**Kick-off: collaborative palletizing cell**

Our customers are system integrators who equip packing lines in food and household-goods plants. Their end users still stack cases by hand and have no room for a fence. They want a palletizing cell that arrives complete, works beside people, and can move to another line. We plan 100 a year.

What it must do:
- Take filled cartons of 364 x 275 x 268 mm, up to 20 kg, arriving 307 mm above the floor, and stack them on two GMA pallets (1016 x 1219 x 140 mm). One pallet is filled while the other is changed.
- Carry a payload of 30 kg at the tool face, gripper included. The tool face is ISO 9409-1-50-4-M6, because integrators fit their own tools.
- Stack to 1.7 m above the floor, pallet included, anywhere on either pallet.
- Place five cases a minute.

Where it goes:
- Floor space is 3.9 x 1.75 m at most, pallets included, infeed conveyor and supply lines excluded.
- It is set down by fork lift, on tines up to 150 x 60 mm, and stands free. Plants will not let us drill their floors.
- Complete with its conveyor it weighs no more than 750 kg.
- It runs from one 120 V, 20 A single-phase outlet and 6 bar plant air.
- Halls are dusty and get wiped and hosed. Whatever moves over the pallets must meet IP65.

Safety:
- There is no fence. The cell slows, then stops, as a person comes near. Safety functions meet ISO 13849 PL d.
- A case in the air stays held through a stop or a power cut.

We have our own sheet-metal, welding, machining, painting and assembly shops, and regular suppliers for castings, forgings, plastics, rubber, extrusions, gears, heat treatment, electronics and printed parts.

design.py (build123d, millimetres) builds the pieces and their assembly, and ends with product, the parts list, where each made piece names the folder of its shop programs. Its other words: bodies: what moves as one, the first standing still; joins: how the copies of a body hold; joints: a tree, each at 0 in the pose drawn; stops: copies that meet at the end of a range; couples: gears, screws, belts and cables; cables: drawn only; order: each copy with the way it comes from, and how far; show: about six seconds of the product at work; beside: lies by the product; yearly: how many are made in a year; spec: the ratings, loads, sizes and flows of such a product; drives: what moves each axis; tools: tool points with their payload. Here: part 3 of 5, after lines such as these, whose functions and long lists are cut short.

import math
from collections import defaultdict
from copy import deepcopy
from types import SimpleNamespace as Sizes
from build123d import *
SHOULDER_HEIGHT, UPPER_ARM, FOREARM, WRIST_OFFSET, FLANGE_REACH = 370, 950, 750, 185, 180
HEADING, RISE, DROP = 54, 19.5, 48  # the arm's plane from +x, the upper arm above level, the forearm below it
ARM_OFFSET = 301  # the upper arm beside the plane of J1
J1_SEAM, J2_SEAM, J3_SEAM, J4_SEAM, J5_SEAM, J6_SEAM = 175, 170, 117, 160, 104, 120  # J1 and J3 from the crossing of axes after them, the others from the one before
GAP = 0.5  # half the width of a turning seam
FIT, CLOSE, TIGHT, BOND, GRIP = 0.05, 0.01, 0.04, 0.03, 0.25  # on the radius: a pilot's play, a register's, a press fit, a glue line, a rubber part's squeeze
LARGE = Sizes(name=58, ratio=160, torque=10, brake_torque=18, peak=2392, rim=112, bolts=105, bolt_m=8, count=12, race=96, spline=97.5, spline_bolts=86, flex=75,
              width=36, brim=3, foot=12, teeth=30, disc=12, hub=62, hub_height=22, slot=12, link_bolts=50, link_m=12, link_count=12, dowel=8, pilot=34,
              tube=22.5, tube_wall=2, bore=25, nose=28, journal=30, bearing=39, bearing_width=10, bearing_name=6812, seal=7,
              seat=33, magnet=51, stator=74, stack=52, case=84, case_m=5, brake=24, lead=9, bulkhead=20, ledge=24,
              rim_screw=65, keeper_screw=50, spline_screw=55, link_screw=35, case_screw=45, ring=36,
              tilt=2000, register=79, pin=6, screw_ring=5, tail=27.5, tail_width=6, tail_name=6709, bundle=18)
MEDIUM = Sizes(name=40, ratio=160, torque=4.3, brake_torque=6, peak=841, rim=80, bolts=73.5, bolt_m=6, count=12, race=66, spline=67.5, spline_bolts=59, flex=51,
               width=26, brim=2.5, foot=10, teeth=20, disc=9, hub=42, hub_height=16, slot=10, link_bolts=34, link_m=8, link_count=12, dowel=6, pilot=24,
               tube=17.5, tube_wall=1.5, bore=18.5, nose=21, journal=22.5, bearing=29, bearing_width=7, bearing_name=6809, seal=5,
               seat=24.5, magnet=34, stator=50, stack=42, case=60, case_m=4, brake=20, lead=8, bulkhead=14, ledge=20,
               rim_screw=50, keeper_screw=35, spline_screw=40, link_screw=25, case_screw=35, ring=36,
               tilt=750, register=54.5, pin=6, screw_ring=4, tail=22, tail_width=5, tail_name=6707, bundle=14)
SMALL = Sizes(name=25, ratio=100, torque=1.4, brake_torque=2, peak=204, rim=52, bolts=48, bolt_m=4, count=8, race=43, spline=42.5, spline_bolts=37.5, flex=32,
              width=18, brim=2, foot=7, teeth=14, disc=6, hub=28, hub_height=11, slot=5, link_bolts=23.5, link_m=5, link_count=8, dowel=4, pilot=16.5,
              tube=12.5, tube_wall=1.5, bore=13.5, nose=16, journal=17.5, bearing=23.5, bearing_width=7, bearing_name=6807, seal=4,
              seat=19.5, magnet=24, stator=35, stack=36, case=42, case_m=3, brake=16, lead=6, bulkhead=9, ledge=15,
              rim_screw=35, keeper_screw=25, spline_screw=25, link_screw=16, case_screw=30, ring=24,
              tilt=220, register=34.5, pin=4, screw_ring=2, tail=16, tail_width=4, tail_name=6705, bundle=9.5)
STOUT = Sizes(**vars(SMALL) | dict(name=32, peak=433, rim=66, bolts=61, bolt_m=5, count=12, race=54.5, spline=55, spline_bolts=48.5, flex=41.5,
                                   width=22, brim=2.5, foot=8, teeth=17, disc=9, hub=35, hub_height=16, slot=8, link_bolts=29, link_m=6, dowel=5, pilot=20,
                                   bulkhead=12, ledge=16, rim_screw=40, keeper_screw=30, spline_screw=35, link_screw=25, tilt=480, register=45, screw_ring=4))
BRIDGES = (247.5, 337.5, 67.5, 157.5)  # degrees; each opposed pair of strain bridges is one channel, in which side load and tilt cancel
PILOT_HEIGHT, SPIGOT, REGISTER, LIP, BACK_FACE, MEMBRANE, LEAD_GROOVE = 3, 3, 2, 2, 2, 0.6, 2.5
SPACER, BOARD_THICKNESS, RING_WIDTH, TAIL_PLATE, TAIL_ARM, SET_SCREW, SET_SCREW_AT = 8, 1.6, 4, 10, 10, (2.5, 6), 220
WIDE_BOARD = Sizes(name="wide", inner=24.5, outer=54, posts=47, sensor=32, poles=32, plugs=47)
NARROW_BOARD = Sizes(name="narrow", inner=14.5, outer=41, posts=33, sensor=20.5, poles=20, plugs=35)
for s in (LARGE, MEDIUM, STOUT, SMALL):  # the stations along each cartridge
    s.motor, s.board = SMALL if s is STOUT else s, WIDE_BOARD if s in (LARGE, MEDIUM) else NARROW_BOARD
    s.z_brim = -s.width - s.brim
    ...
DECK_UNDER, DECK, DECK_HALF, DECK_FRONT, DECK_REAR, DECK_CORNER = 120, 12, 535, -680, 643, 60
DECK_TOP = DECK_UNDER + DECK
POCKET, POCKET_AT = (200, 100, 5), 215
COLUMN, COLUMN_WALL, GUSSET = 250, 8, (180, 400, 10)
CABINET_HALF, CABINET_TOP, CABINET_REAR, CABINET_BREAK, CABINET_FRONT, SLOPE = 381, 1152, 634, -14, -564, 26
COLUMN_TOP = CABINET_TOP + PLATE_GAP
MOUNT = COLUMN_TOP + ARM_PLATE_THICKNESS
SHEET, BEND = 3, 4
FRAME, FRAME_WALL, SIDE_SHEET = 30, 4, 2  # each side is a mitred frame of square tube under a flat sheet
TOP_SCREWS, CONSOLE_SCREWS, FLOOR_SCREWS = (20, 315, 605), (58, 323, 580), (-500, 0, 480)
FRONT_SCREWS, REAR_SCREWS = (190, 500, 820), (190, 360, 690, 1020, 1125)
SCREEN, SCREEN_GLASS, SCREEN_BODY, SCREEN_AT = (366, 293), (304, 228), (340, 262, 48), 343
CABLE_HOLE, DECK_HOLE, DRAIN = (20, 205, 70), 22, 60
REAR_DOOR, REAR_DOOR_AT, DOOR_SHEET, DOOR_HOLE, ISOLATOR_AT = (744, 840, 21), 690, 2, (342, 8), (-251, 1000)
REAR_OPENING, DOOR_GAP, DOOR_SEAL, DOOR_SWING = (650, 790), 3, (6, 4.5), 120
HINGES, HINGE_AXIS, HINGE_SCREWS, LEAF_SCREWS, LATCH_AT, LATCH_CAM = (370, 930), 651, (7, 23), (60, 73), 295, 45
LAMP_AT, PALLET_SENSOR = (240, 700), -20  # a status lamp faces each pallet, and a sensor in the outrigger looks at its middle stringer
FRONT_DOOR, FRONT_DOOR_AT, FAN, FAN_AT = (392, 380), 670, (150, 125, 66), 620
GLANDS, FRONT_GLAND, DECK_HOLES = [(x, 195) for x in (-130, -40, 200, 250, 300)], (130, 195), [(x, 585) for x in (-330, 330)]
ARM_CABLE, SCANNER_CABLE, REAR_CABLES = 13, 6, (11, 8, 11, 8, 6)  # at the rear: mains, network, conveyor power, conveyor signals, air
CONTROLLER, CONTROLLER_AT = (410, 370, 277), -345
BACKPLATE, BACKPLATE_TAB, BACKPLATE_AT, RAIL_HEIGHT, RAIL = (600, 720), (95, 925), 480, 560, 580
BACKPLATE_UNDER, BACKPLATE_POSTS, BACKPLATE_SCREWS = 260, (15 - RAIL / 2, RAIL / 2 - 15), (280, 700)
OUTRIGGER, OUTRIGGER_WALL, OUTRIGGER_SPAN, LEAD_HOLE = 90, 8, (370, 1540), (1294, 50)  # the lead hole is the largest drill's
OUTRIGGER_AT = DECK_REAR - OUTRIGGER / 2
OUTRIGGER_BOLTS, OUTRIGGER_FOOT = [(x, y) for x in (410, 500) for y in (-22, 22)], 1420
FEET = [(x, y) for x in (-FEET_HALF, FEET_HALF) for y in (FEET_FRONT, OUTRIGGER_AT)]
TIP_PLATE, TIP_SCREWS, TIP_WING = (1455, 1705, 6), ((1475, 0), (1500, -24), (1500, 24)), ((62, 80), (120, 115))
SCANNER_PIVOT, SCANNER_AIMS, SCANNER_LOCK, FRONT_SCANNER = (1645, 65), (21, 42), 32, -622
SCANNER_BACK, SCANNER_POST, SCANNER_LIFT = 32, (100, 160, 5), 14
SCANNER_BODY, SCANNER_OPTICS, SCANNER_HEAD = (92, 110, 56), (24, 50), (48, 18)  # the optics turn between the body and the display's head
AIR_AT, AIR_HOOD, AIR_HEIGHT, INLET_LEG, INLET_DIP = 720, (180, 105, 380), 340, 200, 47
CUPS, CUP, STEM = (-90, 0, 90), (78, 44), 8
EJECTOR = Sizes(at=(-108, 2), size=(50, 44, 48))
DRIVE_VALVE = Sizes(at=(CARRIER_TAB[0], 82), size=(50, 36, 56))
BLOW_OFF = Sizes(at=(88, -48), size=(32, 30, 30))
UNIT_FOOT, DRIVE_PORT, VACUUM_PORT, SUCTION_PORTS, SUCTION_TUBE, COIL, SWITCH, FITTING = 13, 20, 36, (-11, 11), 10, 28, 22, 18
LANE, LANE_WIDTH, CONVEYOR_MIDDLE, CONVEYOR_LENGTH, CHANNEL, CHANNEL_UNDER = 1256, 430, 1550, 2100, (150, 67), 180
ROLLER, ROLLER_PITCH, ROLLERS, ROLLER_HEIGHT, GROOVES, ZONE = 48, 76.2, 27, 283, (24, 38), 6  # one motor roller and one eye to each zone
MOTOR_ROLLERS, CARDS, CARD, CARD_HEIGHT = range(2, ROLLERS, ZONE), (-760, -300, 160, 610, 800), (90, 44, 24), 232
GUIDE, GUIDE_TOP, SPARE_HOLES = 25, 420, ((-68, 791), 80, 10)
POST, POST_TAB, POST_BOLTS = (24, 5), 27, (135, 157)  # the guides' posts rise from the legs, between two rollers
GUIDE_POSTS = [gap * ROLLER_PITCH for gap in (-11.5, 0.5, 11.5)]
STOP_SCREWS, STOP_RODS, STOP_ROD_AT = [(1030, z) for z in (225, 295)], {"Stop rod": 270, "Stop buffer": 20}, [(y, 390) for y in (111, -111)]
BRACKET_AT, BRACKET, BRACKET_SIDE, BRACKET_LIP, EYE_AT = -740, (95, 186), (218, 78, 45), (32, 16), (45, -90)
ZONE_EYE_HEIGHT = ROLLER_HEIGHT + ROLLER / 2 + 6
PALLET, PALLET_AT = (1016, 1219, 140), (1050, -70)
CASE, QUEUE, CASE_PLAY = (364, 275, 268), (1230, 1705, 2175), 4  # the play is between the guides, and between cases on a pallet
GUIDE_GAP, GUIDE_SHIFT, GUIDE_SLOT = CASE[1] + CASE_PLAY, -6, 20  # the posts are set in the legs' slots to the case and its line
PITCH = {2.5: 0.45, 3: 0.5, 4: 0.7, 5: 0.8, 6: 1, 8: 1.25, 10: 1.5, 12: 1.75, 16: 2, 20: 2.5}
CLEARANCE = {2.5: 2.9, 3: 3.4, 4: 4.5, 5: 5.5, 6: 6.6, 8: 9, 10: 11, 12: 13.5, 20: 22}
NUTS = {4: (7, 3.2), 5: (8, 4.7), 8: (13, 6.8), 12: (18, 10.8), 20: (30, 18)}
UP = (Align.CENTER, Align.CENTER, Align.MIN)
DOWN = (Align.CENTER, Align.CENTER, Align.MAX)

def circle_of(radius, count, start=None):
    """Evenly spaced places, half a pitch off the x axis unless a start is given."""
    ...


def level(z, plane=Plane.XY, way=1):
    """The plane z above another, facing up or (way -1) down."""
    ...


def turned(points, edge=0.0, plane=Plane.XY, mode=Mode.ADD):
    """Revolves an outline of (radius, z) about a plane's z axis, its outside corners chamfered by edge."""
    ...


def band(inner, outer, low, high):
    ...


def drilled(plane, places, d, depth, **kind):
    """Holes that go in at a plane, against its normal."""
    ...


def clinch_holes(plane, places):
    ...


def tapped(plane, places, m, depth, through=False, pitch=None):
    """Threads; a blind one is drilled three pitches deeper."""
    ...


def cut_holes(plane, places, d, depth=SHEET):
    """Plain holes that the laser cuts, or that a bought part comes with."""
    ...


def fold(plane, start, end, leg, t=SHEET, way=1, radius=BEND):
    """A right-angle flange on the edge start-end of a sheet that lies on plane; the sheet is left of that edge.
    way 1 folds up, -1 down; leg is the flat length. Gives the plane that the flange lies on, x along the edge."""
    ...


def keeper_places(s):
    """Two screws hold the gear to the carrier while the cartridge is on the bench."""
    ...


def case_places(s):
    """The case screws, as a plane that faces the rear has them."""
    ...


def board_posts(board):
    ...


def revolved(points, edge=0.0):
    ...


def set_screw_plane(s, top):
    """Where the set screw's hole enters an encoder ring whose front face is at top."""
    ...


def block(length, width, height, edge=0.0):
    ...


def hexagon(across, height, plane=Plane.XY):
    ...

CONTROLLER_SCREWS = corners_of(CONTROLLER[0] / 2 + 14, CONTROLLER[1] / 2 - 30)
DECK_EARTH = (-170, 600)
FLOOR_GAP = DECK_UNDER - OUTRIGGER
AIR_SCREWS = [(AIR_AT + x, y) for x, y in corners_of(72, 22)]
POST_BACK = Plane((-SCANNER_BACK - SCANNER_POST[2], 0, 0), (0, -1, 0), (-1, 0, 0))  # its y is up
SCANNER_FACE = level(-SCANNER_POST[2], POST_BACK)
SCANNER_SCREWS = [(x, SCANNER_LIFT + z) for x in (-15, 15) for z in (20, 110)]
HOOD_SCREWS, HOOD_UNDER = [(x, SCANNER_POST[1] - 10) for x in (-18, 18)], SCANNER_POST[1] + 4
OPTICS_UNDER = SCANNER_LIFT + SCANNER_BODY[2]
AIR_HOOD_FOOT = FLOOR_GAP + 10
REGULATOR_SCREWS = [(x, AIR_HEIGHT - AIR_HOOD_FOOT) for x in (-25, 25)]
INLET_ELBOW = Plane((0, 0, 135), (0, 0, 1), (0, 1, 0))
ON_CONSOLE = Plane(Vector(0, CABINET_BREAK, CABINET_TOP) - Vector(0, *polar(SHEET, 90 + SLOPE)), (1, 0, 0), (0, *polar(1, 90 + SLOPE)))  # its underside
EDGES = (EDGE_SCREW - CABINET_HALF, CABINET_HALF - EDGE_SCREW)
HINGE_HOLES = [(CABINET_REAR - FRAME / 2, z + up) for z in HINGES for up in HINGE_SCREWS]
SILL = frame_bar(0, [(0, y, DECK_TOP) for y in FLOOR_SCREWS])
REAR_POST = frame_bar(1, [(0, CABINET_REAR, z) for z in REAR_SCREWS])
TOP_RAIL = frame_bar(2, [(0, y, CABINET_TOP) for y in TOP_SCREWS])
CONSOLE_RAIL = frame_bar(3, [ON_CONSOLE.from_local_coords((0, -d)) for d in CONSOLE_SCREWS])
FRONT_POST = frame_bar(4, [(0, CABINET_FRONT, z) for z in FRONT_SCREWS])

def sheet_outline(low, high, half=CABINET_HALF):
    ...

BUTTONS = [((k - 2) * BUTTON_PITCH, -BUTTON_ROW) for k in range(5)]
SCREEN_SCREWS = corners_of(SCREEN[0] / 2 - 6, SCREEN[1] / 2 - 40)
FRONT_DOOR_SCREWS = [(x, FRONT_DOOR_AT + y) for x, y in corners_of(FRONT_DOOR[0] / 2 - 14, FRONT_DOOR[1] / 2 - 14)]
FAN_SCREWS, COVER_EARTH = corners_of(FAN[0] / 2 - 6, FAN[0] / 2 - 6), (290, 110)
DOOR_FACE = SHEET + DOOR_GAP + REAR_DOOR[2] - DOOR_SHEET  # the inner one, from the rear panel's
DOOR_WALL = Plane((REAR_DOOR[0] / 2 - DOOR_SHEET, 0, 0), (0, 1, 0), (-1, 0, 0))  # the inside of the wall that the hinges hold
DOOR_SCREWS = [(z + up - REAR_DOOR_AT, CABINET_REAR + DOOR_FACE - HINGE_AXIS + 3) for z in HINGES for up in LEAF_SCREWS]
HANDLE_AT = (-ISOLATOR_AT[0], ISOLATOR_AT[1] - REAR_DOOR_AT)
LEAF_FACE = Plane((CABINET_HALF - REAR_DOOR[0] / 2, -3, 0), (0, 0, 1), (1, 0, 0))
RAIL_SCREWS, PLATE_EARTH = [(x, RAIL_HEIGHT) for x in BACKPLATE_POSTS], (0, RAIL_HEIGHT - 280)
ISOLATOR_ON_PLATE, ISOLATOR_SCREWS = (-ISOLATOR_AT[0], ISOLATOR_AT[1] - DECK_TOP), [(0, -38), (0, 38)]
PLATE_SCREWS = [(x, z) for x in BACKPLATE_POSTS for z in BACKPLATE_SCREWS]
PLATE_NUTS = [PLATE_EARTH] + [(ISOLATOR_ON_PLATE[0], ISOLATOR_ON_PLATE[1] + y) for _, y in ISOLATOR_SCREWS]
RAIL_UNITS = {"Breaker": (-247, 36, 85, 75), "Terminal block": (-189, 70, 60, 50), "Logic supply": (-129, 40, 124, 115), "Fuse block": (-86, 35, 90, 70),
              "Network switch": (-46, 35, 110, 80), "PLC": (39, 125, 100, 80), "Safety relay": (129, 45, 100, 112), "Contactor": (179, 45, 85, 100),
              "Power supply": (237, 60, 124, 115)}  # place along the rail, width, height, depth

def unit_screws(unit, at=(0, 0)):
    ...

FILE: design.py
def make_gallery_plug():
    with BuildPart() as part:
        turned([(0, -7), (5, -7), (5, 0), (7, 0), (7, 3), (0, 3)], 0.4)
        with BuildSketch(level(3)):
            RegularPolygon(2.5, 6, major_radius=False)
        extrude(amount=-5, mode=Mode.SUBTRACT)
    return part.part


def make_cup_stem():
    """Along z, away from the rail; a barb holds the cup."""
    with BuildPart() as part:
        turned([(0, -6), (5, -6), (5, 0), (6.2, 0), (6.2, STEM + 9), (7.2, STEM + 9.4), (5.5, STEM + 13), (0, STEM + 13)])
        hexagon(19, STEM)
        cut_holes(level(STEM + 13), [(0, 0)], 6, STEM + 19)
    return part.part


def make_suction_cup():
    r, h = CUP[0] / 2, CUP[1]
    folds = [(15, 9), (r - 6, 15), (r - 16, 21), (r - 6, 27), (r - 16, 33), (r, h)]
    return revolved([(6, 0), (15, 0), *folds, *[(r - 3.5, z) for r, z in folds[:0:-1]], (11.5, 10), (6, 9)])


def pneumatic_unit(unit):
    length, width, height = unit.size
    Box(length + 2 * UNIT_FOOT, width, 5, align=UP)
    add(block(length, width, height, 2))
    cut_holes(level(5), unit_screws(unit), CLEARANCE[4], 5)


def unit_face(unit, x, y):
    """The end or flank of a pneumatic unit that looks toward x, y; its y is up."""
    return Plane((x * unit.size[0] / 2, y * unit.size[1] / 2, 0), (-y, x, 0), (x, y, 0))


def make_ejector():
    """The drive air passes the lower bore, from nozzle to exhaust, and draws on the upper through a check valve.
    That upper gallery joins the two suction tubes and the blow-off line."""
    length, width, height = EJECTOR.size
    with BuildPart() as part:
        pneumatic_unit(EJECTOR)
        cut_holes(unit_face(EJECTOR, 1, 0), [(0, DRIVE_PORT)], 6, length)
        cut_holes(unit_face(EJECTOR, 0, 1), [(-15, VACUUM_PORT)], 6, width / 2)
        turned(band(0, 3, -18, 3), plane=Plane((0, 0, VACUUM_PORT), (0, 1, 0), (-1, 0, 0)), mode=Mode.SUBTRACT)
        turned(band(0, 3, *SUCTION_PORTS), plane=Plane((0, 0, VACUUM_PORT), (1, 0, 0), (0, 1, 0)), mode=Mode.SUBTRACT)
        cut_holes(level(height), [(0, y) for y in SUCTION_PORTS], SUCTION_TUBE, height - VACUUM_PORT + 4)
        cut_holes(level(VACUUM_PORT), [(0, 0)], 4, VACUUM_PORT - DRIVE_PORT)
    return part.part


def make_vacuum_switch():
    with BuildPart() as part:
        turned([(0, -5), (5, -5), (5, 0), (6.5, 0), (6.5, SWITCH), (0, SWITCH)], 0.4)
        hexagon(14, 6)
        cut_holes(level(-5, way=-1), [(0, 0)], 3, 7)
    return part.part


SILENCER_PORT = Plane((0, DRIVE_VALVE.size[1] / 2, VACUUM_PORT), (1, 0, 0), (0, 1, 0))


def make_gripper_valve():
    """Air comes in at the top. One end feeds the ejector, the other passes the supply on to the blow-off valve; the flank vents."""
    with BuildPart() as part:
        pneumatic_unit(DRIVE_VALVE)
        cut_holes(level(DRIVE_VALVE.size[2]), [(-12, 0)], 6, 10)
        for side in (1, -1):
            cut_holes(unit_face(DRIVE_VALVE, side, 0), [(0, VACUUM_PORT)], 6, 8)
        cut_holes(SILENCER_PORT, [(0, 0)], 10, 8)
    return part.part

def make_silencer():
    with BuildPart() as part:
        turned([(0, -6), (5, -6), (5, 0), (8, 0), (8, 12), (10.5, 13), (10.5, 27), (12.5, 28), (12.5, 32), (0, 32)], 0.5)
        cut_holes(level(-6, way=-1), [(0, 0)], 6, 30)
    return part.part


def make_blow_off_valve():
    """Both ports lie in the far flank; the coil stands on top."""
    height = BLOW_OFF.size[2]
    with BuildPart() as part:
        pneumatic_unit(BLOW_OFF)
        turned([(0, height), (13, height), (13, height + COIL - 4), (9, height + COIL), (0, height + COIL)])
        cut_holes(unit_face(BLOW_OFF, 0, 1), [(x, DRIVE_PORT) for x in (-8, 8)], 6, 8)
    return part.part


# ================================================================ conveyor and load
ROLLER_PLACES = [(k - ROLLERS // 2) * ROLLER_PITCH for k in range(ROLLERS)]
LAP_SCREW = SHEET + 27  # from the web's inner face


CHANNEL_LAP = Plane((0, CHANNEL_UNDER + CHANNEL[0], 0), (-1, 0, 0), (0, 1, 0))
LEGS = [x + POST[1] / 2 + LAP_SCREW for x in GUIDE_POSTS]
CARD_SCREWS = [(side * (CARD[0] / 2 - 6), 0) for side in (-1, 1)]
BRACKET_SCREWS = [(x, -LAP_SCREW) for x in (25, BRACKET[0] - 15)]
BRACKET_NUTS = [(-BRACKET_AT - x, -y) for x, y in BRACKET_SCREWS]
ZONE_EYES = [(x + ROLLER_PITCH / 2, ZONE_EYE_HEIGHT) for x in ROLLER_PLACES[ZONE::ZONE]]


def side_channel(side):
    """The web lies on XY, y up from the floor; the laps fold outward, to +z. The near one (side 1) carries the cards and eyes."""
    inset, half = SHEET + BEND, CONVEYOR_LENGTH / 2
    low, high = CHANNEL_UNDER + inset, CHANNEL_UNDER + CHANNEL[0] - inset
    with BuildPart() as part:
        with BuildSketch():
            sheet_outline(low, high, half)
            with Locations(*[(x, ROLLER_HEIGHT) for x in ROLLER_PLACES]):
                RegularPolygon(5.7, 6, major_radius=False, mode=Mode.SUBTRACT)  # 7/16 inch hex axles
        extrude(amount=SHEET)
        fold(Plane.XY, (-half, low), (half, low), CHANNEL[1] - inset)
        fold(Plane.XY, (half, high), (-half, high), CHANNEL[1] - inset)
        cut_holes(level(SHEET), [(-side * x, z) for x, z in STOP_SCREWS], CLEARANCE[6])
        cut_holes(Plane.XZ.offset(-CHANNEL_UNDER), [(side * x, LAP_SCREW) for x in LEGS], CLEARANCE[8])
        if side > 0:
            pairs, pitch, d = SPARE_HOLES
            cut_holes(CHANNEL_LAP, [(way * pitch / 2 - x, 32) for x in pairs for way in (-1, 1)], d)
            clinch_holes(CHANNEL_LAP, BRACKET_NUTS)
            tapped(level(SHEET), [(x + dx, CARD_HEIGHT) for x in CARDS for dx, _ in CARD_SCREWS], 3, SHEET, through=True)
            tapped(level(SHEET), ZONE_EYES, 8, SHEET, through=True, pitch=1)
    return part.part


def make_channel():
    return side_channel(1)


def make_far_channel():
    return side_channel(-1)


GUIDE_ROWS = [side * (GUIDE_GAP + GUIDE) / 2 for side in (-1, 1)]
LEG_LENGTH, LEG_FLANGE, LEG_SLOTS = LANE_WIDTH + 2 * CHANNEL[1], 50, [(x, z) for x in GUIDE_ROWS for z in POST_BOLTS]


def make_conveyor_leg():
    """A length of stock channel. Its web lies on XY, y up from the floor."""
    with BuildPart() as part:
        with BuildSketch(Plane.YZ):
            Rectangle(CHANNEL_UNDER, LEG_FLANGE, align=Align.MIN)
            with Locations((SHEET, SHEET)):
                Rectangle(CHANNEL_UNDER - 2 * SHEET, LEG_FLANGE, align=Align.MIN, mode=Mode.SUBTRACT)
        extrude(amount=LEG_LENGTH / 2, both=True)
        with BuildSketch(), Locations(*LEG_SLOTS):
            SlotCenterToCenter(GUIDE_SLOT, CLEARANCE[6])
        extrude(amount=SHEET, mode=Mode.SUBTRACT)
        places = [(side * (LANE_WIDTH / 2 + LAP_SCREW), LAP_SCREW) for side in (-1, 1)]
        drilled(Plane((0, CHANNEL_UNDER, 0), (-1, 0, 0), (0, 1, 0)), places, CLEARANCE[8], SHEET, through=True)
    return part.part


STOP_AT, BUFFER = -CONVEYOR_LENGTH / 2 - 12, 14  # its face, from the conveyor's middle; the buffer stands out from it


def stop_wing(side):
    """A wing's outer face and the places of its nuts."""
    return Plane((side * LANE_WIDTH / 2, 0, 0), (0, 0, -side), (side, 0, 0)), [(-side * (SHEET - x - STOP_AT), z) for x, z in STOP_SCREWS]


def make_end_stop():
    """The plate lies on XY, y up from the floor; its wings reach between the channels."""
    half, low = LANE_WIDTH / 2 - SHEET - BEND, CHANNEL_UNDER + 20
    with BuildPart() as part:
        with BuildSketch() as plate:
            sheet_outline(low, GUIDE_TOP + 20, half)
            fillet(plate.vertices().group_by(Axis.Y)[-1], 20)
        extrude(amount=SHEET)
        for side in (1, -1):
            fold(Plane.XY, *[(side * half, y) for y in (low, CHANNEL_UNDER + CHANNEL[0] - 10)][::side], 40)
            clinch_holes(*stop_wing(side))
        cut_holes(level(SHEET), STOP_ROD_AT, CLEARANCE[8])
    return part.part


def make_stop_rod(length):
    """A stud with a buffer on its end, set by two nuts. A pair of them squares the case."""
    return revolved([(0, -length), (4, -length), (4, 8), (15, 8), (15, BUFFER), (0, BUFFER)], 0.8)


def make_guide_post():
    """Its upright lies on XY, y up from the floor; the tab under the rail folds to +z."""
    (width, t), radius, top = POST, 6, GUIDE_TOP - GUIDE
    with BuildPart() as part:
        with BuildSketch():
            sheet_outline(POST_BOLTS[0] - 14, top - t - radius, width / 2)
        extrude(amount=t)
        fold(Plane.XY, (width / 2, top - t - radius), (-width / 2, top - t - radius), POST_TAB + 2, t, 1, radius)
        cut_holes(Plane((0, top, 0), (-1, 0, 0), (0, 1, 0)), [(0, POST_TAB)], CLEARANCE[6], t)
        tapped(level(t), [(0, z) for z in POST_BOLTS], 6, t, through=True)
    return part.part


GUIDE_SCREWS = [x - POST[1] / 2 + POST_TAB for x in GUIDE_POSTS]


def make_guide_rail():
    length = CONVEYOR_LENGTH - 40
    with BuildPart() as part:
        with BuildSketch():
            RectangleRounded(GUIDE, GUIDE, 2)
        extrude(amount=length)
        tapped(Plane((0, -GUIDE / 2, length / 2), (0, 0, 1), (0, -1, 0)), [(x, 0) for x in GUIDE_SCREWS], 6, 11)
    return part.part


EYE_SCREWS = [(-14, 0), (14, 0)]


def make_eye_bracket():
    """Lies on the near channel and reaches out along -y from its web; the upturned side and lip guard the eye."""
    (width, reach), (far, length, height), (lip, rise) = BRACKET, BRACKET_SIDE, BRACKET_LIP
    with BuildPart() as part:
        with BuildSketch():
            Polygon((0, -10), (0, -far), (14, -far), (width - lip - 4, -reach), (width, -reach), (width, -10), align=None)
        extrude(amount=SHEET)
        fold(Plane.XY, (0, length - far), (0, -far), height)
        fold(Plane.XY, (width - lip, -reach), (width, -reach), rise)
        cut_holes(level(SHEET), BRACKET_SCREWS, CLEARANCE[6])
        tapped(level(SHEET), [(EYE_AT[0] + x, EYE_AT[1]) for x, _ in EYE_SCREWS], 3, SHEET, through=True)
    return part.part


def make_roller():
    """Along z from the near web; two grooves take the bands."""
    r, grooves = ROLLER / 2, [p for z in GROOVES for p in ((ROLLER / 2, z - 4), (ROLLER / 2 - 5, z - 2), (ROLLER / 2 - 5, z + 2), (ROLLER / 2, z + 4))]
    return revolved([(7.05, 4), (r, 4), *grooves, (r, LANE_WIDTH - 4), (7.05, LANE_WIDTH - 4)])


def make_roller_axle():
    """Its hexagon ends are sprung, so one roller comes out of the frame by itself."""
    far = LANE_WIDTH
    with BuildPart() as part:
        turned([(0, 0.5), (9, 0.5), (9, 3.9), (7, 3.9), (7, far - 3.9), (9, far - 3.9), (9, far - 0.5), (0, far - 0.5)])
        hexagon(11.1, far + 20, level(-10))
    return part.part


def make_band():
    with BuildPart() as part:
        with BuildSketch():
            SlotCenterToCenter(ROLLER_PITCH, ROLLER - 2)
            SlotCenterToCenter(ROLLER_PITCH, ROLLER - 10, mode=Mode.SUBTRACT)
        extrude(amount=1.9, both=True)
    return part.part


def make_photo_eye():
    with BuildPart() as part:
        Box(40, 16, 4, align=UP)
        Box(16, 16, 45, align=UP)
        cut_holes(level(4), EYE_SCREWS, CLEARANCE[3], 4)
    return part.part


def make_zone_eye():
    """Its lens is flush with the web's inner face."""
    with BuildPart() as part:
        turned(band(0, 4, -SHEET, 28), 0.4)
        hexagon(11, 3)
    return part.part


def make_zone_card():
    with BuildPart() as part:
        Box(*CARD[:2], 4, align=UP)
        add(block(CARD[0] - 24, *CARD[1:], 2))
        cut_holes(level(4), CARD_SCREWS, CLEARANCE[3], 4)
    return part.part


def make_pallet():
    """GMA 48 x 40 inch."""
    width, length, height = PALLET
    with BuildPart() as part:
        with Locations((0, 0, 16)), GridLocations((width - 50) / 2, 0, 3, 1):
            Box(50, length, height - 32, align=UP)
        with Locations((0, 0, height - 16)), GridLocations(0, (length - 135) / 6, 1, 7):
            Box(width, 135, 16, align=UP)
        with GridLocations(0, (length - 135) / 2, 1, 3):
            Box(width, 135, 16, align=UP)
    return part.part


def make_case():
    with BuildPart() as part:
        Box(*CASE, align=UP)
        with Locations((0, 0, CASE[2])):  # where the flaps meet
            Box(CASE[0], 2, 2, align=DOWN, mode=Mode.SUBTRACT)
    return part.part


# ================================================================ where the links stand
X, Y, Z = Vector(1, 0, 0), Vector(0, 1, 0), Vector(0, 0, 1)
AHEAD, LEFT = Vector(polar(1, HEADING)), Vector(polar(1, HEADING + 90))
ARM_WAY = AHEAD * polar(1, RISE)[0] + Z * polar(1, RISE)[1]
FORE_WAY = AHEAD * polar(1, DROP)[0] - Z * polar(1, DROP)[1]
AT_J2 = Z * (MOUNT + SHOULDER_HEIGHT)
AT_J3 = AT_J2 + ARM_WAY * UPPER_ARM
AT_J5 = AT_J3 + FORE_WAY * FOREARM
AT_J6 = AT_J5 + LEFT * WRIST_OFFSET
TOOL_POINT = AT_J6 - Z * FLANGE_REACH


def frame(origin, x, y):
    return Plane(origin, x, x.cross(y))


def within(parent, plane):
    """A plane of a piece, in the cell's coordinates."""
    return Plane(parent.location * plane.location)


ON_BASE = level(MOUNT)
ON_SHOULDER = frame(AT_J2, -Z, LEFT)
ON_ARM = frame(AT_J2 + LEFT * ARM_OFFSET, ARM_WAY, -LEFT)
ON_ELBOW = frame(AT_J3, FORE_WAY, LEFT)
ON_FORE = frame(AT_J5, -FORE_WAY, LEFT)
ON_WRIST = frame(AT_J6, -Z, -LEFT)
ON_FLANGE = Plane(AT_J6 - Z * J6_SEAM, X, -Z)


# ================================================================ the list of pieces, their places, joins and order
PIECES, PLACES, BODIES, JOINS, JOINTS, STOPS, COUPLES, DRIVES, ORDER = {}, defaultdict(list), defaultdict(list), [], [], [], [], [], []
BODIES["stand"] = []
STEEL, ALLOY, CASTING = "mild steel S235", "aluminium 6061-T6", "aluminium A356"
WHITE, GREY, BLACK, GREEN, IVORY = "#f2f2f0 paint", "#747577 paint", "#1c1c1e paint", "#6fb52c plastic", "#d2d3cf paint"


def made(name, material, finish, **more):
    PIECES[name] = dict(folder=name.lower().replace(" ", "_"), material=material, finish=finish, **more)


def bought(name, sold_as, finish, material, grams, **more):
    PIECES[name] = dict(bought=sold_as, finish=finish, material=material, grams=grams, **more)


def threads(plane, places, d, depth, male=False, pitch=None):
    return [{"male": male, "d": d, "pitch": pitch or PITCH[d], "from": tuple(plane.from_local_coords(p)), "to": tuple(plane.from_local_coords((*p, -depth)))} for p in places]


def at(plane, x=0.0, y=0.0, z=0.0, turn=0.0, way=1):
    """A plane shifted and turned in its own coordinates."""
    return Plane(plane.from_local_coords((x, y, z)), plane.from_local_coords(polar(1, turn)) - plane.origin, plane.z_dir * way)


def put(name, plane, body="stand"):
    PLACES[name].append(plane.location)
    BODIES[body].append(f"{name}-{len(PLACES[name])}")
    return BODIES[body][-1]


def step(copies, way=None, travel=0, path=None):
    copies = [copies] if isinstance(copies, str) else list(copies)
    if path:
        return {"put": copies, "path": [tuple(move) for move in path]}
    return {"put": copies, "from": tuple(way), "travel": travel} if way else {"put": copies}


def screws(m, length, plane, places, body="stand", button=False):
    """Screws whose heads bear on a plane; gives the step that drives them."""
    name = f"{'Button screw' if button else 'Screw'} M{m}x{length}"
    PIECES[name] = {"bought": f"{'ISO7380' if button else 'ISO4762'} M{m}x{length}"}
    return step([put(name, at(plane, *p), body) for p in places], plane.z_dir, length + 2)


def by_way(one_step, *moves):
    """The same step, for pieces that reach their place round a corner."""
    return step(one_step["put"], path=moves)


def dowel(d, length, plane, body="stand"):
    PIECES[f"Dowel {d}x{length}"] = {"bought": f"ISO2338 {d}x{length}"}
    return put(f"Dowel {d}x{length}", plane, body)


def diamond_pin(d, length, plane, body="stand"):
    bought(f"Diamond pin {d}", f"diamond dowel pin {d} m6 x {length}, hardened and ground", "steel", "steel", round(0.0055 * d * d * length, 1))
    return put(f"Diamond pin {d}", plane, body)


def join(kind, base, *copies):
    JOINS.extend([copy, base, kind] for copy in copies)


def nuts(m, plane, places, body="stand"):
    PIECES[f"Nut M{m}"] = {"bought": f"ISO4032 M{m}"}
    return step([put(f"Nut M{m}", at(plane, *p), body) for p in places], plane.z_dir, 15)


def clinch(sheet, face, places):
    """Presses nuts into the back of a sheet, behind its outer face."""
    PIECES["Clinch nut"] = {"bought": "CLINCH M6"}
    join("press", sheet, *(copies := [put("Clinch nut", at(face, *p, -SHEET, way=-1)) for p in places]))
    return step(copies, -face.z_dir, 3)


def gland(cable, plane):
    bought(f"Gland {cable}", f"cable gland M20 with cord grip for {cable} mm", "chrome", "brass", 40, threads=threads(Plane.XY, [(0, 0)], 20, 10, True, 1.5))
    return put(f"Gland {cable}", plane)


def grommet(hole, plane, blind=False):
    bought(f"Grommet {hole}", f"rubber {'blanking ' * blind}grommet {hole}", "black rubber", "rubber EPDM", round(hole / 5))
    return put(f"Grommet {hole}", plane)


def o_ring(bore, cord, plane, body="stand"):
    """Lies on the floor of its seat, which is the plane."""
    PIECES[f"O-ring {bore}x{cord}"] = {"bought": f"ORING {bore}x{cord}"}
    return put(f"O-ring {bore}x{cord}", level(cord / 2, plane), body)


def group(name, steps, way=None, travel=0, path=None):
    return [{"group": name, "steps": steps}, step("@" + name, way, travel, path)]


# ---------------------------------------------------------------- the welded stand (MAG fillets)
for name in ("Deck", "Fork pocket", "Column", "Gusset", "Arm plate", "Backplate post", "Sill", "Rear post", "Hinge post", "Top rail", "Console rail", "Front post",
             "Left panel", "Right panel", "Top panel", "Console", "Front panel", "Rear panel", "Rear cover"):
    made(name, STEEL, GREY)
for name in ("Front cover", "Scanner post", "Connector plate"):
    made(name, STEEL, BLACK)
for name in ("Outrigger", "Tip plate"):
    made(name, STEEL, "#8a8784 paint")
made("Backplate", "galvanised steel DX51D", "zinc steel")
for name in ("Scanner hood", "Left scanner hood", "Air hood", "Eye bracket"):
    made(name, "stainless steel 304", "stainless steel")
bought("Levelling foot", "levelling foot M20 x 160, 90 swivel base with bonded non-slip pad", "zinc steel", "steel", 850, threads=threads(level(DECK_TOP + 28), [(0, 0)], 20, DECK_TOP, True))
bought("Outrigger foot", "levelling foot M12 x 50, 50 base", "zinc steel", "steel", 140, threads=threads(level(FLOOR_GAP + 20), [(0, 0)], 12, FLOOR_GAP + 10, True))
PIECES["Washer M12"] = {"bought": "ISO7089 M12"}
ON_DECK = level(DECK_TOP)
deck, column, plate = put("Deck", level(DECK_UNDER)), put("Column", ON_DECK), put("Arm plate", level(COLUMN_TOP))
pockets = [put("Fork pocket", Plane((x, DECK_FRONT + 10, DECK_UNDER - POCKET[1] / 2), X, Y)) for x in (-POCKET_AT, POCKET_AT)]
gussets = [put("Gusset", frame(Vector(side * COLUMN / 2, y + side * GUSSET[2] / 2, DECK_TOP), X * side, Z)) for side in (-1, 1) for y in (-90, 90)]
feet = [put("Levelling foot", at(Plane.XY, x, y)) for x, y in FEET]
uprights = [put("Backplate post", at(ON_DECK, x, BACKPLATE_AT - FRAME / 2)) for x in BACKPLATE_POSTS]
join("weld", deck, column, *pockets, *gussets, *uprights)
join("weld", column, plate, *gussets)
ORDER += [step(deck), step(pockets, -Z, 20), step(column, Z, 20), step(gussets, Z, 20), step(plate, Z, 20), step(uprights, Z, 20),
          step(grommet(DRAIN, level(0, ON_DECK, -1), True), -Z, 20), step([grommet(DECK_HOLE, at(ON_DECK, *p, -DECK)) for p in DECK_HOLES], Z, 20)]

# ---------------------------------------------------------------- outriggers and scanners
bought("Scanner", "safety laser scanner 24 V 6 W, two OSSD outputs", "#e6b812 plastic", "aluminium", 1100, threads=threads(SCANNER_FACE, SCANNER_SCREWS, 5, 10))
bought("Scanner optics", PIECES["Scanner"]["bought"], "black plastic", "PC", 150)
bought("Pallet sensor", "photoelectric sensor M12 x 1, 24 V 0.5 W, range 100", "chrome", "brass", 25, threads=threads(Plane.XY, [(0, 0)], 12, 30, True, 1))
SCANNERS, PALLET_SENSORS = [], [Plane((side * PALLET_AT[0], DECK_REAR - OUTRIGGER, DECK_UNDER - OUTRIGGER / 2 + PALLET_SENSOR), X, -Y) for side in (1, -1)]


def scanner(plane, hood="Scanner hood"):
    post, body, optics = put("Scanner post", plane), put("Scanner", plane), put("Scanner optics", at(plane, SCANNER_OPTICS[0], 0, OPTICS_UNDER))
    back = within(plane, POST_BACK)
    SCANNERS.append(plane)
    return [step(post, Z, 20), screws(6, 12, level(SCANNER_POST[2], plane), [(0, 0), (SCANNER_LOCK, 0)], button=True), step([body, optics], plane.x_dir, 120),
            screws(5, 12, back, SCANNER_SCREWS), step(put(hood, level(HOOD_UNDER, plane)), Z, 60), screws(5, 8, level(2, back), HOOD_SCREWS, button=True)]


for side, aim in zip((1, -1), SCANNER_AIMS):
    ORDER += [step(put("Outrigger", Plane((side * OUTRIGGER_SPAN[0], OUTRIGGER_AT, DECK_UNDER - OUTRIGGER / 2), Y * side, X * side)), Y, 120),
              screws(8, 20, ON_DECK, [(side * x, OUTRIGGER_AT + y) for x, y in OUTRIGGER_BOLTS]),
              *group(f"outrigger foot {side}", [step(put("Outrigger foot", foot := at(Plane.XY, side * OUTRIGGER_FOOT, OUTRIGGER_AT))),
                                                {**nuts(12, level(FLOOR_GAP - NUTS[12][1], foot), [(0, 0)]), "travel": 40}], -Z, 30),
              step(grommet(LEAD_HOLE[1], at(Plane.XY, side * LEAD_HOLE[0], OUTRIGGER_AT, DECK_UNDER - OUTRIGGER_WALL)), Z, 20),
              step(put("Tip plate", Plane((side * TIP_PLATE[0], OUTRIGGER_AT, DECK_UNDER + TIP_PLATE[2] * (side < 0)), X * side, Z * side)), Z, 20),
              screws(8, 16, level(DECK_UNDER + TIP_PLATE[2]), [(side * x, OUTRIGGER_AT + y) for x, y in TIP_SCREWS])]
    ORDER += scanner(at(Plane.XY, side * SCANNER_PIVOT[0], OUTRIGGER_AT + SCANNER_PIVOT[1], DECK_UNDER + TIP_PLATE[2], 90 - side * (90 - aim)), "Scanner hood" if side > 0 else "Left scanner hood")
ORDER += [step(feet, -Z, OUTRIGGER + 60), {**nuts(20, ON_DECK, FEET), "travel": 40}]
ORDER.append(step([put("Pallet sensor", plane) for plane in PALLET_SENSORS], -Y, 35))
ORDER += scanner(at(ON_DECK, 0, FRONT_SCANNER, 0, -90))  # the third scanner

# ---------------------------------------------------------------- air unit
bought("Regulator", "filter regulator 0.5 to 10 bar, M16 ports", "#b9bcc0 paint", "aluminium", 1100,
       threads=threads(Plane.XZ, [(x, 0) for x, _ in REGULATOR_SCREWS], 5, 10) + [t for side in (1, -1) for t in threads(Plane((75 * side, 60, 0), z_dir=(side, 0, 0)), [(0, 0)], 16, 12, pitch=1.5)])
bought("Air inlet", "brass air coupling with elbow and hose tail, M16", "brass", "brass", 1150, threads=threads(Plane.XY, [(0, 0)], 16, 10, True, 1.5))
bought("Dump valve", "hand-turned 3/2 air lockout valve, M16", "black plastic", "aluminium", 450, threads=threads(Plane.XY, [(0, 0)], 16, 10, True, 1.5))
ON_AIR_HOOD, ON_REGULATOR = Plane((AIR_AT, DECK_REAR + SHEET, AIR_HOOD_FOOT), X, -Y), at(Plane.XY, AIR_AT, DECK_REAR + SHEET, AIR_HEIGHT)
ON_INLET, ON_DUMP = (at(Plane(ON_REGULATOR.from_local_coords((75 * side, 60, 0)), -Z * side, X * side), turn=turn) for side, turn in ((1, -INLET_DIP), (-1, 0)))
ON_TAIL = level(INLET_LEG, within(ON_INLET, INLET_ELBOW))
ORDER += [step(put("Air hood", ON_AIR_HOOD), Y, 20), screws(6, 12, Plane((0, DECK_REAR + SHEET, DECK_UNDER - OUTRIGGER / 2), X, Y), AIR_SCREWS, button=True),
          step(put("Regulator", ON_REGULATOR), Y, 130), screws(5, 10, level(SHEET, ON_AIR_HOOD), REGULATOR_SCREWS),
          step(put("Air inlet", ON_INLET), X, 30), step(put("Dump valve", ON_DUMP), -X, 30)]

# ---------------------------------------------------------------- controls and cabinet
bought("Controller", "six-axis robot controller 120 V 2000 W with servo amplifiers, brake outputs and safe torque off", "#3a3c3e paint", "steel", 20000)
bought("Rail", f"DIN rail 35 x 7.5, {RAIL} long", "zinc steel", "steel", 190)
for name, sold_as, finish, grams in (("Breaker", "circuit breaker 120 V 20 A, two poles", "#e4e4e0 plastic", 250), ("Terminal block", "terminal blocks 32 A with earth bar", "#9a9c9e plastic", 180),
                                     ("Power supply", "power supply 120 V to 24 V 20 A", "aluminium", 900), ("Logic supply", "power supply 120 V to 24 V 5 A", "aluminium", 480),
                                     ("Fuse block", "24 V distributor with four fuses, 1 to 4 A", "#9a9c9e plastic", 120),
                                     ("Contactor", "two-channel safety contactor 24 V 25 A with mirror contacts", "#55585c plastic", 420),
                                     ("Network switch", "Ethernet switch 24 V 3 W", "#30507a plastic", 250),
                                     ("PLC", "safety PLC 24 V 12 W with short-circuit-proof 3 A outputs", "#2c2e30 plastic", 520), ("Safety relay", "two-channel safety relay 24 V 3 W, PL d", "#e6b812 plastic", 300)):
    bought(name, sold_as + ", with rail clip", finish, "PC-ABS V0", grams)
bought("Filter fan", "filter fan 24 V 5 W", "black plastic", "ABS V0", 420)
bought("Screen", "15 inch touch panel 24 V 20 W", "black plastic", "aluminium", 2400, threads=threads(level(0, way=-1), SCREEN_SCREWS, 4, 7))
bought("Screen glass", PIECES["Screen"]["bought"], "#7f9cc4 plastic", "glass", 260)
M22 = dict(threads=threads(Plane.XY, [(0, 0)], 22, 18, True, 1))
BUTTON_KINDS = ("Red button", "Green button", "Green button", "Blue button", "Stop button")
for name, colour in (("Red button", "#c8283c"), ("Green button", "#2f9a55"), ("Blue button", "#2f8fdc")):
    bought(name, f"22 mm push button head with lens, {name.split()[0].lower()}", colour + " plastic", "PA6", 18, **M22)
bought("Stop button", "22 mm emergency stop mushroom head", "#d42a2a plastic", "PA6", 40, **M22)
bought("Isolator handle", "22 mm door-coupling isolator handle", "#c02028 plastic", "PA6", 50, **M22)
bought("Legend plate", "22 mm legend plate", "black plastic", "ABS", 3)
bought("Stop disc", "emergency stop disc 64", "#e8c41c plastic", "ABS", 5)
bought("Contact block", "two-channel contact block 24 V 2 A with LED module", "black plastic", "PA6 V0", 35, threads=threads(Plane.XY, [(0, 0)], 22, 20, pitch=1))
bought("Isolator", "main switch 120 V 25 A, two poles, with earth terminal and door shaft", "black plastic", "PA6 V0", 210)
bought("Status lamp", "LED signal lamp 24 V 2 W, green, amber and red, 22 mm", "#58c878 plastic", "PC", 45, **M22)
bought("Panel nut", "lock nut M22 x 1", "black plastic", "PA6", 3, threads=threads(level(5), [(0, 0)], 22, 5, pitch=1))
bought("Door seal", "self-adhesive EPDM foam strip {} x {}".format(*DOOR_SEAL), "black rubber", "foam", 12)
HINGE, LATCH = f"lift-off flag hinge with a stop at {DOOR_SWING} degrees", f"quarter-turn door latch, M20, cam {LATCH_CAM}"
bought("Hinge", HINGE, "black plastic", "zinc", 85)
bought("Hinge leaf", HINGE, "black plastic", "zinc", 65, threads=threads(LEAF_FACE, [(z, 0) for z in LEAF_SCREWS], 5, 8))
bought("Latch", LATCH, "chrome", "zinc", 45, threads=threads(level(DOOR_SHEET), [(0, 0)], 20, DOOR_FACE + 5, True, 1.5))
bought("Latch insert", LATCH, "chrome", "zinc", 25, threads=threads(level(-2.8 - DOOR_FACE, way=-1), [(0, 0)], 6, 12))
bought("Latch cam", LATCH, "zinc steel", "steel", 14)
bought("Gland nut", "lock nut M20 x 1.5", "chrome", "brass", 8, threads=threads(level(4), [(0, 0)], 20, 4, pitch=1.5))
bought("Mains plug", "NEMA 5-20P plug 120 V 20 A", "black plastic", "PVC", 80)
bought("Network plug", "RJ45 plug", "black plastic", "PC", 10)
ON_BACKPLATE, ON_FRONT, ON_REAR = Plane((0, BACKPLATE_AT, DECK_TOP), -X, Y), Plane((0, CABINET_FRONT, 0), X, -Y), Plane((0, CABINET_REAR, 0), -X, Y)
ON_RAIL, ON_COVER = at(ON_BACKPLATE, 0, RAIL_HEIGHT, SHEET), at(ON_REAR, 0, REAR_DOOR_AT, DOOR_FACE)
rail, screen = put("Rail", ON_RAIL), [put(name, at(ON_CONSOLE, 0, -SCREEN_AT, SHEET + z)) for name, z in (("Screen", 0), ("Screen glass", 7.5))]
join("glue", *screen)
ORDER += [step(put("Controller", at(ON_DECK, 0, CONTROLLER_AT)), Z, 20), screws(6, 12, at(ON_DECK, 0, CONTROLLER_AT, 3), CONTROLLER_SCREWS),
          *group("backplate", [step(sheet := put("Backplate", ON_BACKPLATE)), clinch(sheet, level(SHEET, ON_BACKPLATE), PLATE_NUTS)], Y, 20),
          screws(6, 12, level(SHEET, ON_BACKPLATE), PLATE_SCREWS), step(rail, Y, 20), screws(6, 10, level(1, ON_RAIL), [(x, 0) for x, _ in RAIL_SCREWS], button=True),
          screws(6, 8, level(SHEET, ON_BACKPLATE), [PLATE_EARTH], button=True), screws(6, 10, ON_DECK, [DECK_EARTH], button=True)]
for name, (place, *_) in RAIL_UNITS.items():
    join("clamp", rail, unit := put(name, at(ON_RAIL, -place)))
    ORDER.append(step(unit, X, RAIL))
LAMPS = []
for name, post, side in (("Left panel", "Hinge post", -1), ("Right panel", "Rear post", 1)):  # the mitres are welded all round, the sheet in stitches
    bars = {"Sill": SILL, post: REAR_POST, "Top rail": TOP_RAIL, "Console rail": CONSOLE_RAIL, "Front post": FRONT_POST}
    tubes = [put(kind, Plane(bar.plane.origin + X * EDGES[side > 0], bar.plane.x_dir, bar.plane.z_dir)) for kind, bar in bars.items()]
    sheet = put(name, plane := Plane((side * CABINET_HALF - SIDE_SHEET * (side > 0), 0, 0), Y, X))
    join("weld", sheet, *tubes)
    for one, onward in zip(tubes, tubes[1:] + tubes[:1]):
        join("weld", one, onward)
    LAMPS.append(lamp := at(plane, *LAMP_AT, SIDE_SHEET * (side > 0), way=side))
    ORDER += group(name.lower(), [step(sheet), *(step(one, -X * side, 40) for one in tubes),
                                  step(put("Status lamp", lamp), lamp.z_dir, 20), step(put("Panel nut", level(-SIDE_SHEET, lamp, -1)), -lamp.z_dir, 20)], Z, 20)
ORDER += [by_way(screws(6, 40, level(FRAME, ON_DECK), [(x, y) for y in FLOOR_SCREWS]), Z * 45, X * math.copysign(40, -x), Z * CABINET_TOP) for x in EDGES]


def end_panel(name, plane, places, glands, cables):
    sheet = put(name, plane)
    return [*group(name.lower(), [step(sheet), *([clinch(sheet, level(SHEET, plane), FRONT_DOOR_SCREWS)] if plane is ON_FRONT else []),
                                  step([gland(d, at(plane, *p, SHEET)) for d, p in zip(cables, glands)], plane.z_dir, 20),
                                  step([put("Gland nut", at(plane, *p, -4)) for p in glands], -plane.z_dir, 15)], path=[plane.z_dir * 13, Z * CABINET_TOP]),
            screws(6, 10, level(SHEET, plane), [(x, z) for x in EDGES for z in places], button=True)]


ORDER += end_panel("Rear panel", ON_REAR, REAR_SCREWS, [(-x, z) for x, z in GLANDS], REAR_CABLES)
ON_ISOLATOR, ON_HANDLE, ON_LATCH = at(ON_BACKPLATE, *ISOLATOR_ON_PLATE, SHEET), at(ON_COVER, *HANDLE_AT), at(ON_COVER, -LATCH_AT)
ON_HINGES = [at(Plane.XY, -CABINET_HALF, HINGE_AXIS, z) for z in HINGES]
door, door_seal, latch = put("Rear cover", ON_COVER, "door"), put("Door seal", at(ON_REAR, 0, REAR_DOOR_AT, SHEET)), put("Latch", ON_LATCH, "door")
hinges, leaves = [put("Hinge", plane) for plane in ON_HINGES], [put("Hinge leaf", plane, "door") for plane in ON_HINGES]
insert, cam = (put(name, ON_LATCH, "latch") for name in ("Latch insert", "Latch cam"))
join("glue", "Rear panel-1", door_seal)
JOINTS += [dict(name="door", type="hinge", on="stand", moves="door", at=tuple(ON_HINGES[0].origin), axis=tuple(Z), range=[0, DOOR_SWING], after={"latch": 90}, lifts_off=True),
           dict(name="latch", type="hinge", on="door", moves="latch", at=tuple(ON_LATCH.origin), axis=tuple(-Y), range=[0, 90])]
STOPS += [dict(joint="door", at=0, between=[door, door_seal]), dict(joint="door", at=DOOR_SWING, between=[leaves[0], hinges[0]]),
          *(dict(joint="latch", at=angle, between=[cam, latch]) for angle in (0, 90))]

ORDER += [step(door_seal, Y, 20), step(put("Isolator", ON_ISOLATOR), Y, 200), screws(6, 10, level(3, ON_ISOLATOR), ISOLATOR_SCREWS, button=True),
          *group("door", [step(door), step(put("Isolator handle", level(DOOR_SHEET, ON_HANDLE), "door"), Y, 30), step(put("Panel nut", level(0, ON_HANDLE, -1), "door"), -Y, 30),
                          step([latch, insert], Y, 40), step(put("Gland nut", level(-4, ON_LATCH), "door"), -Y, 40),
                          screws(5, 8, level(DOOR_SHEET, ON_COVER), [COVER_EARTH], "door", True), nuts(5, at(ON_COVER, *COVER_EARTH, way=-1), [(0, 0)], "door"),
                          step(leaves + hinges, -X, 20), screws(5, 8, within(ON_COVER, DOOR_WALL), DOOR_SCREWS, "door", True)], Y, 90),
          screws(6, 10, Plane((-CABINET_HALF - 4, 0, 0), Y, -X), [(y, -z) for y, z in HINGE_HOLES], button=True),
          step(cam, path=[Y * -20, Z * REAR_DOOR_AT]), by_way(screws(6, 10, level(-DOOR_FACE - 3, ON_LATCH, -1), [(0, 0)], "latch", True), Y * -14, Z * REAR_DOOR_AT),
          step(put("Top panel", level(CABINET_TOP - SHEET)), Y, 200), screws(6, 10, level(CABINET_TOP), [(x, y) for x in EDGES for y in TOP_SCREWS], button=True),
          step(grommet(CABLE_HOLE[2], at(Plane.XY, *CABLE_HOLE[:2], CABINET_TOP - SHEET)), Z, 20),
          *group("console", [step(put("Console", ON_CONSOLE)), step(screen, ON_CONSOLE.z_dir, 70), screws(4, 8, at(ON_CONSOLE, 0, -SCREEN_AT, way=-1), SCREEN_SCREWS),
                             step([put("Stop disc" if kind == "Stop button" else "Legend plate", at(ON_CONSOLE, *p, SHEET)) for kind, p in zip(BUTTON_KINDS, BUTTONS)], ON_CONSOLE.z_dir, 10),
                             step([put(kind, at(ON_CONSOLE, *p, SHEET + 1.5)) for kind, p in zip(BUTTON_KINDS, BUTTONS)], ON_CONSOLE.z_dir, 30),
                             step([put("Contact block", at(ON_CONSOLE, *p)) for p in BUTTONS], -ON_CONSOLE.z_dir, 20)], path=[-ON_CONSOLE.y_dir * 200, Z * 300]),
          screws(6, 10, level(SHEET, ON_CONSOLE), [(x, -d) for x in EDGES for d in CONSOLE_SCREWS], button=True)]
ORDER += end_panel("Front panel", ON_FRONT, FRONT_SCREWS, [FRONT_GLAND], [SCANNER_CABLE])
ON_FAN = at(ON_FRONT, 0, FAN_AT, 2 * SHEET)
ORDER += [*group("front cover", [step(put("Front cover", level(SHEET, ON_FRONT))), step(put("Filter fan", ON_FAN), -Y, 90), screws(4, 14, level(6, ON_FAN), FAN_SCREWS),
                                 nuts(4, level(-SHEET, ON_FAN, -1), FAN_SCREWS)], -Y, 90),
          screws(6, 10, level(2 * SHEET, ON_FRONT), FRONT_DOOR_SCREWS, button=True)]

# ---------------------------------------------------------------- the arm
# Screws in arm and gripper are class 12.9 and go in with threadlocker; the caps' screws have a dry nylon patch instead.
# The castings are heat treated to T6, and 42CrMo4 is bought tempered to 1000 MPa
GEAR_GRAMS = {58: (2700, 2900, 750, 2470, 1750), 40: (1150, 900, 290, 860, 520), 32: (690, 600, 190, 470, 290), 25: (340, 290, 90, 240, 130)}
MOTOR_GRAMS = {58: (2940, 1140, 2440, 215, 115, 55, 13), 40: (1150, 330, 950, 70, 62, 20, 7), 25: (480, 100, 380, 16, 41, 14, 3.5)}
for s in (LARGE, MEDIUM, STOUT, SMALL):
    n, (outer, inner, flex, spline, wave) = s.name, GEAR_GRAMS[s.name]
    gear, roller = f"strain wave reducer, hat type, size {n}, {s.ratio}:1", f"crossed roller bearing {2 * s.flex + 2} x {2 * s.rim} x {s.width}, sealed, {s.tilt} N m of tilt"
    made(f"Motor carrier {n}", ALLOY, "aluminium")
    made(f"Guide tube {n}", ALLOY, "aluminium")
    made(f"Rotor shaft {n}", "alloy steel 42CrMo4", "steel")
    made(f"Torque flexure {n}", "alloy steel 42CrMo4", "blackened steel")
    made(f"Screw ring {n}", "alloy steel 42CrMo4", "blackened steel")
    bought(f"Output bearing outer {n}", roller, "steel", "steel", outer)
    bought(f"Output bearing inner {n}", roller, "steel", "steel", inner, threads=threads(level(GAP), circle_of(s.spline_bolts, s.count), s.bolt_m, 0.6 * s.width))
    bought(f"Flexspline {n}", gear, "steel", "steel", flex)
    bought(f"Circular spline {n}", gear, "blackened steel", "ductile iron", spline)
    bought(f"Wave generator {n}", gear, "steel", "steel", wave)
    bought(f"Harness bush {n}", f"split rubber cable bush {2 * s.pilot:g} x {2 * s.bundle:g}", "black rubber", "rubber NBR", s.pilot / 2)
for s in (LARGE, MEDIUM, SMALL):
    n, (stator, magnets, brake, disc, brake_hub, ball, tail) = s.name, MOTOR_GRAMS[s.name]
    motor, stop = f"frameless servo motor {2 * s.stator} x {s.stack}, 340 V, {s.torque} N m", f"spring-applied brake 24 V {s.brake / 2:g} W, {s.brake_torque} N m"
    made(f"End shield {n}", ALLOY, "aluminium")
    made(f"Tail plate {n}", ALLOY, "aluminium")
    bought(f"Stator {n}", motor, "copper", "steel", stator)
    bought(f"Magnet ring {n}", motor, "#55585c paint", "steel", magnets)
    bought(f"Brake {n}", stop, "blackened steel", "steel", brake, threads=threads(level(s.z_back, way=-1), board_posts(s.board), 3, 8))
    bought(f"Brake disc {n}", stop, "steel", "steel", disc)
    bought(f"Brake hub {n}", f"splined brake hub, bore {2 * s.nose}", "steel", "steel", brake_hub)
    for ring in ("inner", "outer"):
        bought(f"Ball bearing {ring} {n}", f"ball bearing {s.bearing_name}-2RS, {2 * s.journal:g} x {2 * s.bearing:g} x {s.bearing_width}", "steel", "steel", ball)
        bought(f"Tail bearing {ring} {n}", f"ball bearing {s.tail_name}-ZZ, {2 * s.tube:g} x {2 * s.tail:g} x {s.tail_width}", "steel", "steel", tail)
    bought(f"Tail bush {n}", f"split rubber cable bush {2 * s.tube + 2:g} x {2 * s.bundle:g}", "black rubber", "rubber NBR", round(s.tube / 6))
    bought(f"Wave washer {n}", f"wave spring washer for bearing {s.bearing_name}, 3 high when free", "blackened steel", "spring steel", 3)
    bought(f"Motor seal {n}", f"lip seal {2 * s.journal:g} x {2 * s.bearing:g} x {s.seal}", "black rubber", "rubber NBR", 2 * s.seal)
    bought(f"Nose seal {n}", f"lip seal {2 * s.nose} x {2 * s.nose + 8} x {s.seal}", "black rubber", "rubber NBR", s.seal)
    track = f"{s.board.poles} axial poles of N42SH on a track {2 * s.board.sensor:g} x {2 * s.ring} x 0.7"  # it faces the board, its inner edge over the angle chip
    for name, bore, top, grams in (("Motor", s.nose, s.z_back - 1, s.ring), ("Output", s.tube, s.z_ring, 1.3 * s.ring)):
        bought(f"{name} encoder ring {n}", f"magnetic encoder ring, {track}, on a set-screw hub of 430, bore {2 * bore:g}", "#4a3a30 plastic", "stainless steel", grams,
               threads=threads(set_screw_plane(s, top), [(0, 0)], SET_SCREW[0], s.ring - bore))
    bought(f"Motor plug {n}", f"keyed six-pole motor and brake plug, {2 * s.lead - 2} A", "#e07818 plastic", "PBT-GF30 V0", s.lead)
for board in (WIDE_BOARD, NARROW_BOARD):
    made(f"Joint board {board.name}", "FR4", "green plastic")
bought("Strain bridge", "strain gauge full bridge, 1 kilohm", "#c8862c plastic", "polyimide", 0.04)
bought("Board spacer", "hexagon spacer M3 x 8, male and female", "brass", "brass", 1.6, threads=threads(Plane.XY, [(0, 0)], 3, 6, True) + threads(level(SPACER), [(0, 0)], 3, 6))
SEAM_SEALS = {58: "Seam seal 240", 40: "Seam seal 182", 32: "Seam seal 152", 25: "Seam seal 118"}  # by the seam's diameter
for s in (LARGE, MEDIUM, STOUT, SMALL):
    bought(SEAM_SEALS[s.name], f"axial lip seal for a {2 * s.mouth} bore", "black rubber", "rubber NBR", round(s.mouth / 20))
PIECES["Set screw"] = {"bought": "ISO4026 M{}x{}".format(*SET_SCREW)}
CARTRIDGES, MOTOR_PEAK = {}, 2.25  # the amplifiers give this many times the rated current; the gears pass 0.8 of the torque


def joint(name, housing, fixed, fixed_body, turning, body, s, limits, speed):
    """One cartridge between two links. fixed and turning are the seam's plane as each link has it. Gives the steps that build and fit it.
    For service the tail plate, the rings and the board come off at the rear; then the brake slides off, and the flexure draws out with its tube."""
    n, out, rotor = s.name, fixed.z_dir, name + " rotor"
    shift = s.z_foot - s.motor.z_foot
    gear = lambda piece, plane=fixed, on=fixed_body: put(f"{piece} {n}", plane, on)
    here = lambda piece, plane=level(shift, fixed), on=fixed_body: put(f"{piece} {s.motor.name}", plane, on)
    carrier, flex, outer = map(gear, ("Motor carrier", "Flexspline", "Output bearing outer"))
    stator, shield, brake = map(here, ("Stator", "End shield", "Brake"))
    shaft, wave = (gear(piece, on=rotor) for piece in ("Rotor shaft", "Wave generator"))
    magnets, brake_hub, disc, motor_ring = (here(piece, on=rotor) for piece in ("Magnet ring", "Brake hub", "Brake disc", "Motor encoder ring"))
    inner, spline, flexure, tube = (gear(piece, turning, body) for piece in ("Output bearing inner", "Circular spline", "Torque flexure", "Guide tube"))
    output_ring = here("Output encoder ring", on=body)
    front, rear = ([here("Ball bearing inner", level(z, fixed), rotor), here("Ball bearing outer", level(z, fixed))] for z in (s.z_front - 1 - s.bearing_width, s.z_brake))
    washer, motor_seal = here("Wave washer", level(s.z_front - 1, fixed)), here("Motor seal", level(s.z_front + LIP, fixed))
    nose_seal = here("Nose seal", level(s.z_disc - 2 + s.seal, turning, -1), body)
    plug = here("Motor plug", at(fixed, s.lead_at, 0, s.z_back, way=-1))
    bridges = [put("Strain bridge", at(turning, *polar(s.slots, angle), s.z_floor, angle), body) for angle in BRIDGES]
    pin = dowel(s.dowel, 2 * s.dowel + 4, at(turning, s.link_bolts, 0, s.z_hub - s.dowel - 4), body)
    housing_pin = diamond_pin(s.pin, 2 * s.pin + 2, at(fixed, s.bolts, 0, s.z_foot - s.pin - 2), fixed_body)
    spacers, posts = ([put("Board spacer", at(fixed, *p, z, way=-1), fixed_body) for p in [(x, -y) for x, y in board_posts(s.board)]] for z in (s.z_back, s.z_board))
    board = put(f"Joint board {s.board.name}", level(s.z_back - SPACER, fixed, -1), fixed_body)
    on_posts = level(s.z_plate, fixed, -1)
    tail_plate, tail_bush = here("Tail plate", on_posts), here("Tail bush", on_posts)
    tail = [here("Tail bearing inner", on_posts, body), here("Tail bearing outer", on_posts)]

    def set_screw(top, seat, on):
        plane = level(seat + SET_SCREW[1] - s.ring, within(fixed, set_screw_plane(s, top)))
        return step(put("Set screw", plane, on), plane.z_dir, s.ring - seat)

    join("glue", carrier, stator)
    join("glue", shaft, magnets)
    join("glue", flexure, *bridges)
    join("glue", shield, plug)
    join("press", shaft, wave, brake_hub, front[0], rear[0])
    join("press", carrier, motor_seal)
    join("press", flexure, nose_seal, pin, tube)
    join("press", tail_plate, tail[1], tail_bush)
    join("press", housing, housing_pin)
    JOINTS.append(dict(name=name, type="hinge", on=fixed_body, moves=body, at=tuple(fixed.origin), axis=tuple(out), range=limits))
    JOINTS.append(dict(name=rotor, type="hinge", on=fixed_body, moves=rotor, at=tuple(fixed.from_local_coords((0, 0, s.z_foot))), axis=tuple(out)))
    COUPLES.append(dict(follows=rotor, drive=name, ratio=s.ratio + 1, between=[wave, spline], unit=True))
    DRIVES.append(dict(joint=name, by=[stator, magnets], rated=round(0.8 * s.torque * s.ratio), peak=min(s.peak, round(0.8 * MOTOR_PEAK * s.torque * s.ratio)), speed=speed, brake=True))
    CARTRIDGES[name] = Sizes(fixed=fixed, turning=turning, fixed_body=fixed_body, body=body, size=s)
    long = 50 - s.z_tail
    return [step(housing_pin, out, 60), *group(name + " cartridge", [
        step(carrier), step(stator, -out, s.stack + 10), step(washer, -out, long),
        *group(rotor, [step(shaft), step(magnets, -out, long), step(front, out, long)], -out, long),
        step(motor_seal, out, long), step(shield, -out, long), step(plug, -out, 50), step(rear, -out, long), step(brake_hub, -out, long), step([brake, disc], -out, long),
        screws(s.case_m, s.case_screw, level(s.z_back, fixed, -1), case_places(s), fixed_body), step(motor_ring, -out, 20), set_screw(s.z_back - 1, s.nose - CLOSE, rotor),
        step([flex, wave], out, long), step([outer, inner], out, long), screws(s.bolt_m, s.keeper_screw, level(s.z_keeper, fixed), keeper_places(s), fixed_body), step(spline, out, 50),
        *group(name + " output", [step(flexure), step(tube, -out, 30), step(nose_seal, -out, long + s.z_hub), step(pin, out, 20), step(bridges, out, 30)], out, long + s.z_hub),
        screws(s.bolt_m, s.spline_screw, level(s.z_disc + s.disc, turning), circle_of(s.spline_bolts, s.count), body),
        step(spacers, -out, 20), step(board, -out, 30), step(output_ring, -out, 20), set_screw(s.z_ring, s.tube - CLOSE, body), step(posts, -out, 20),
        *group(name + " tail", [step(tail_plate), step(tail, out, 15), step(tail_bush, -out, 15)], -out, 20),
        screws(3, 14, level(TAIL_PLATE, on_posts), board_posts(s.board), fixed_body)], out, long),
        screws(s.bolt_m, s.rim_screw, fixed, circle_of(s.bolts, s.count), fixed_body)]
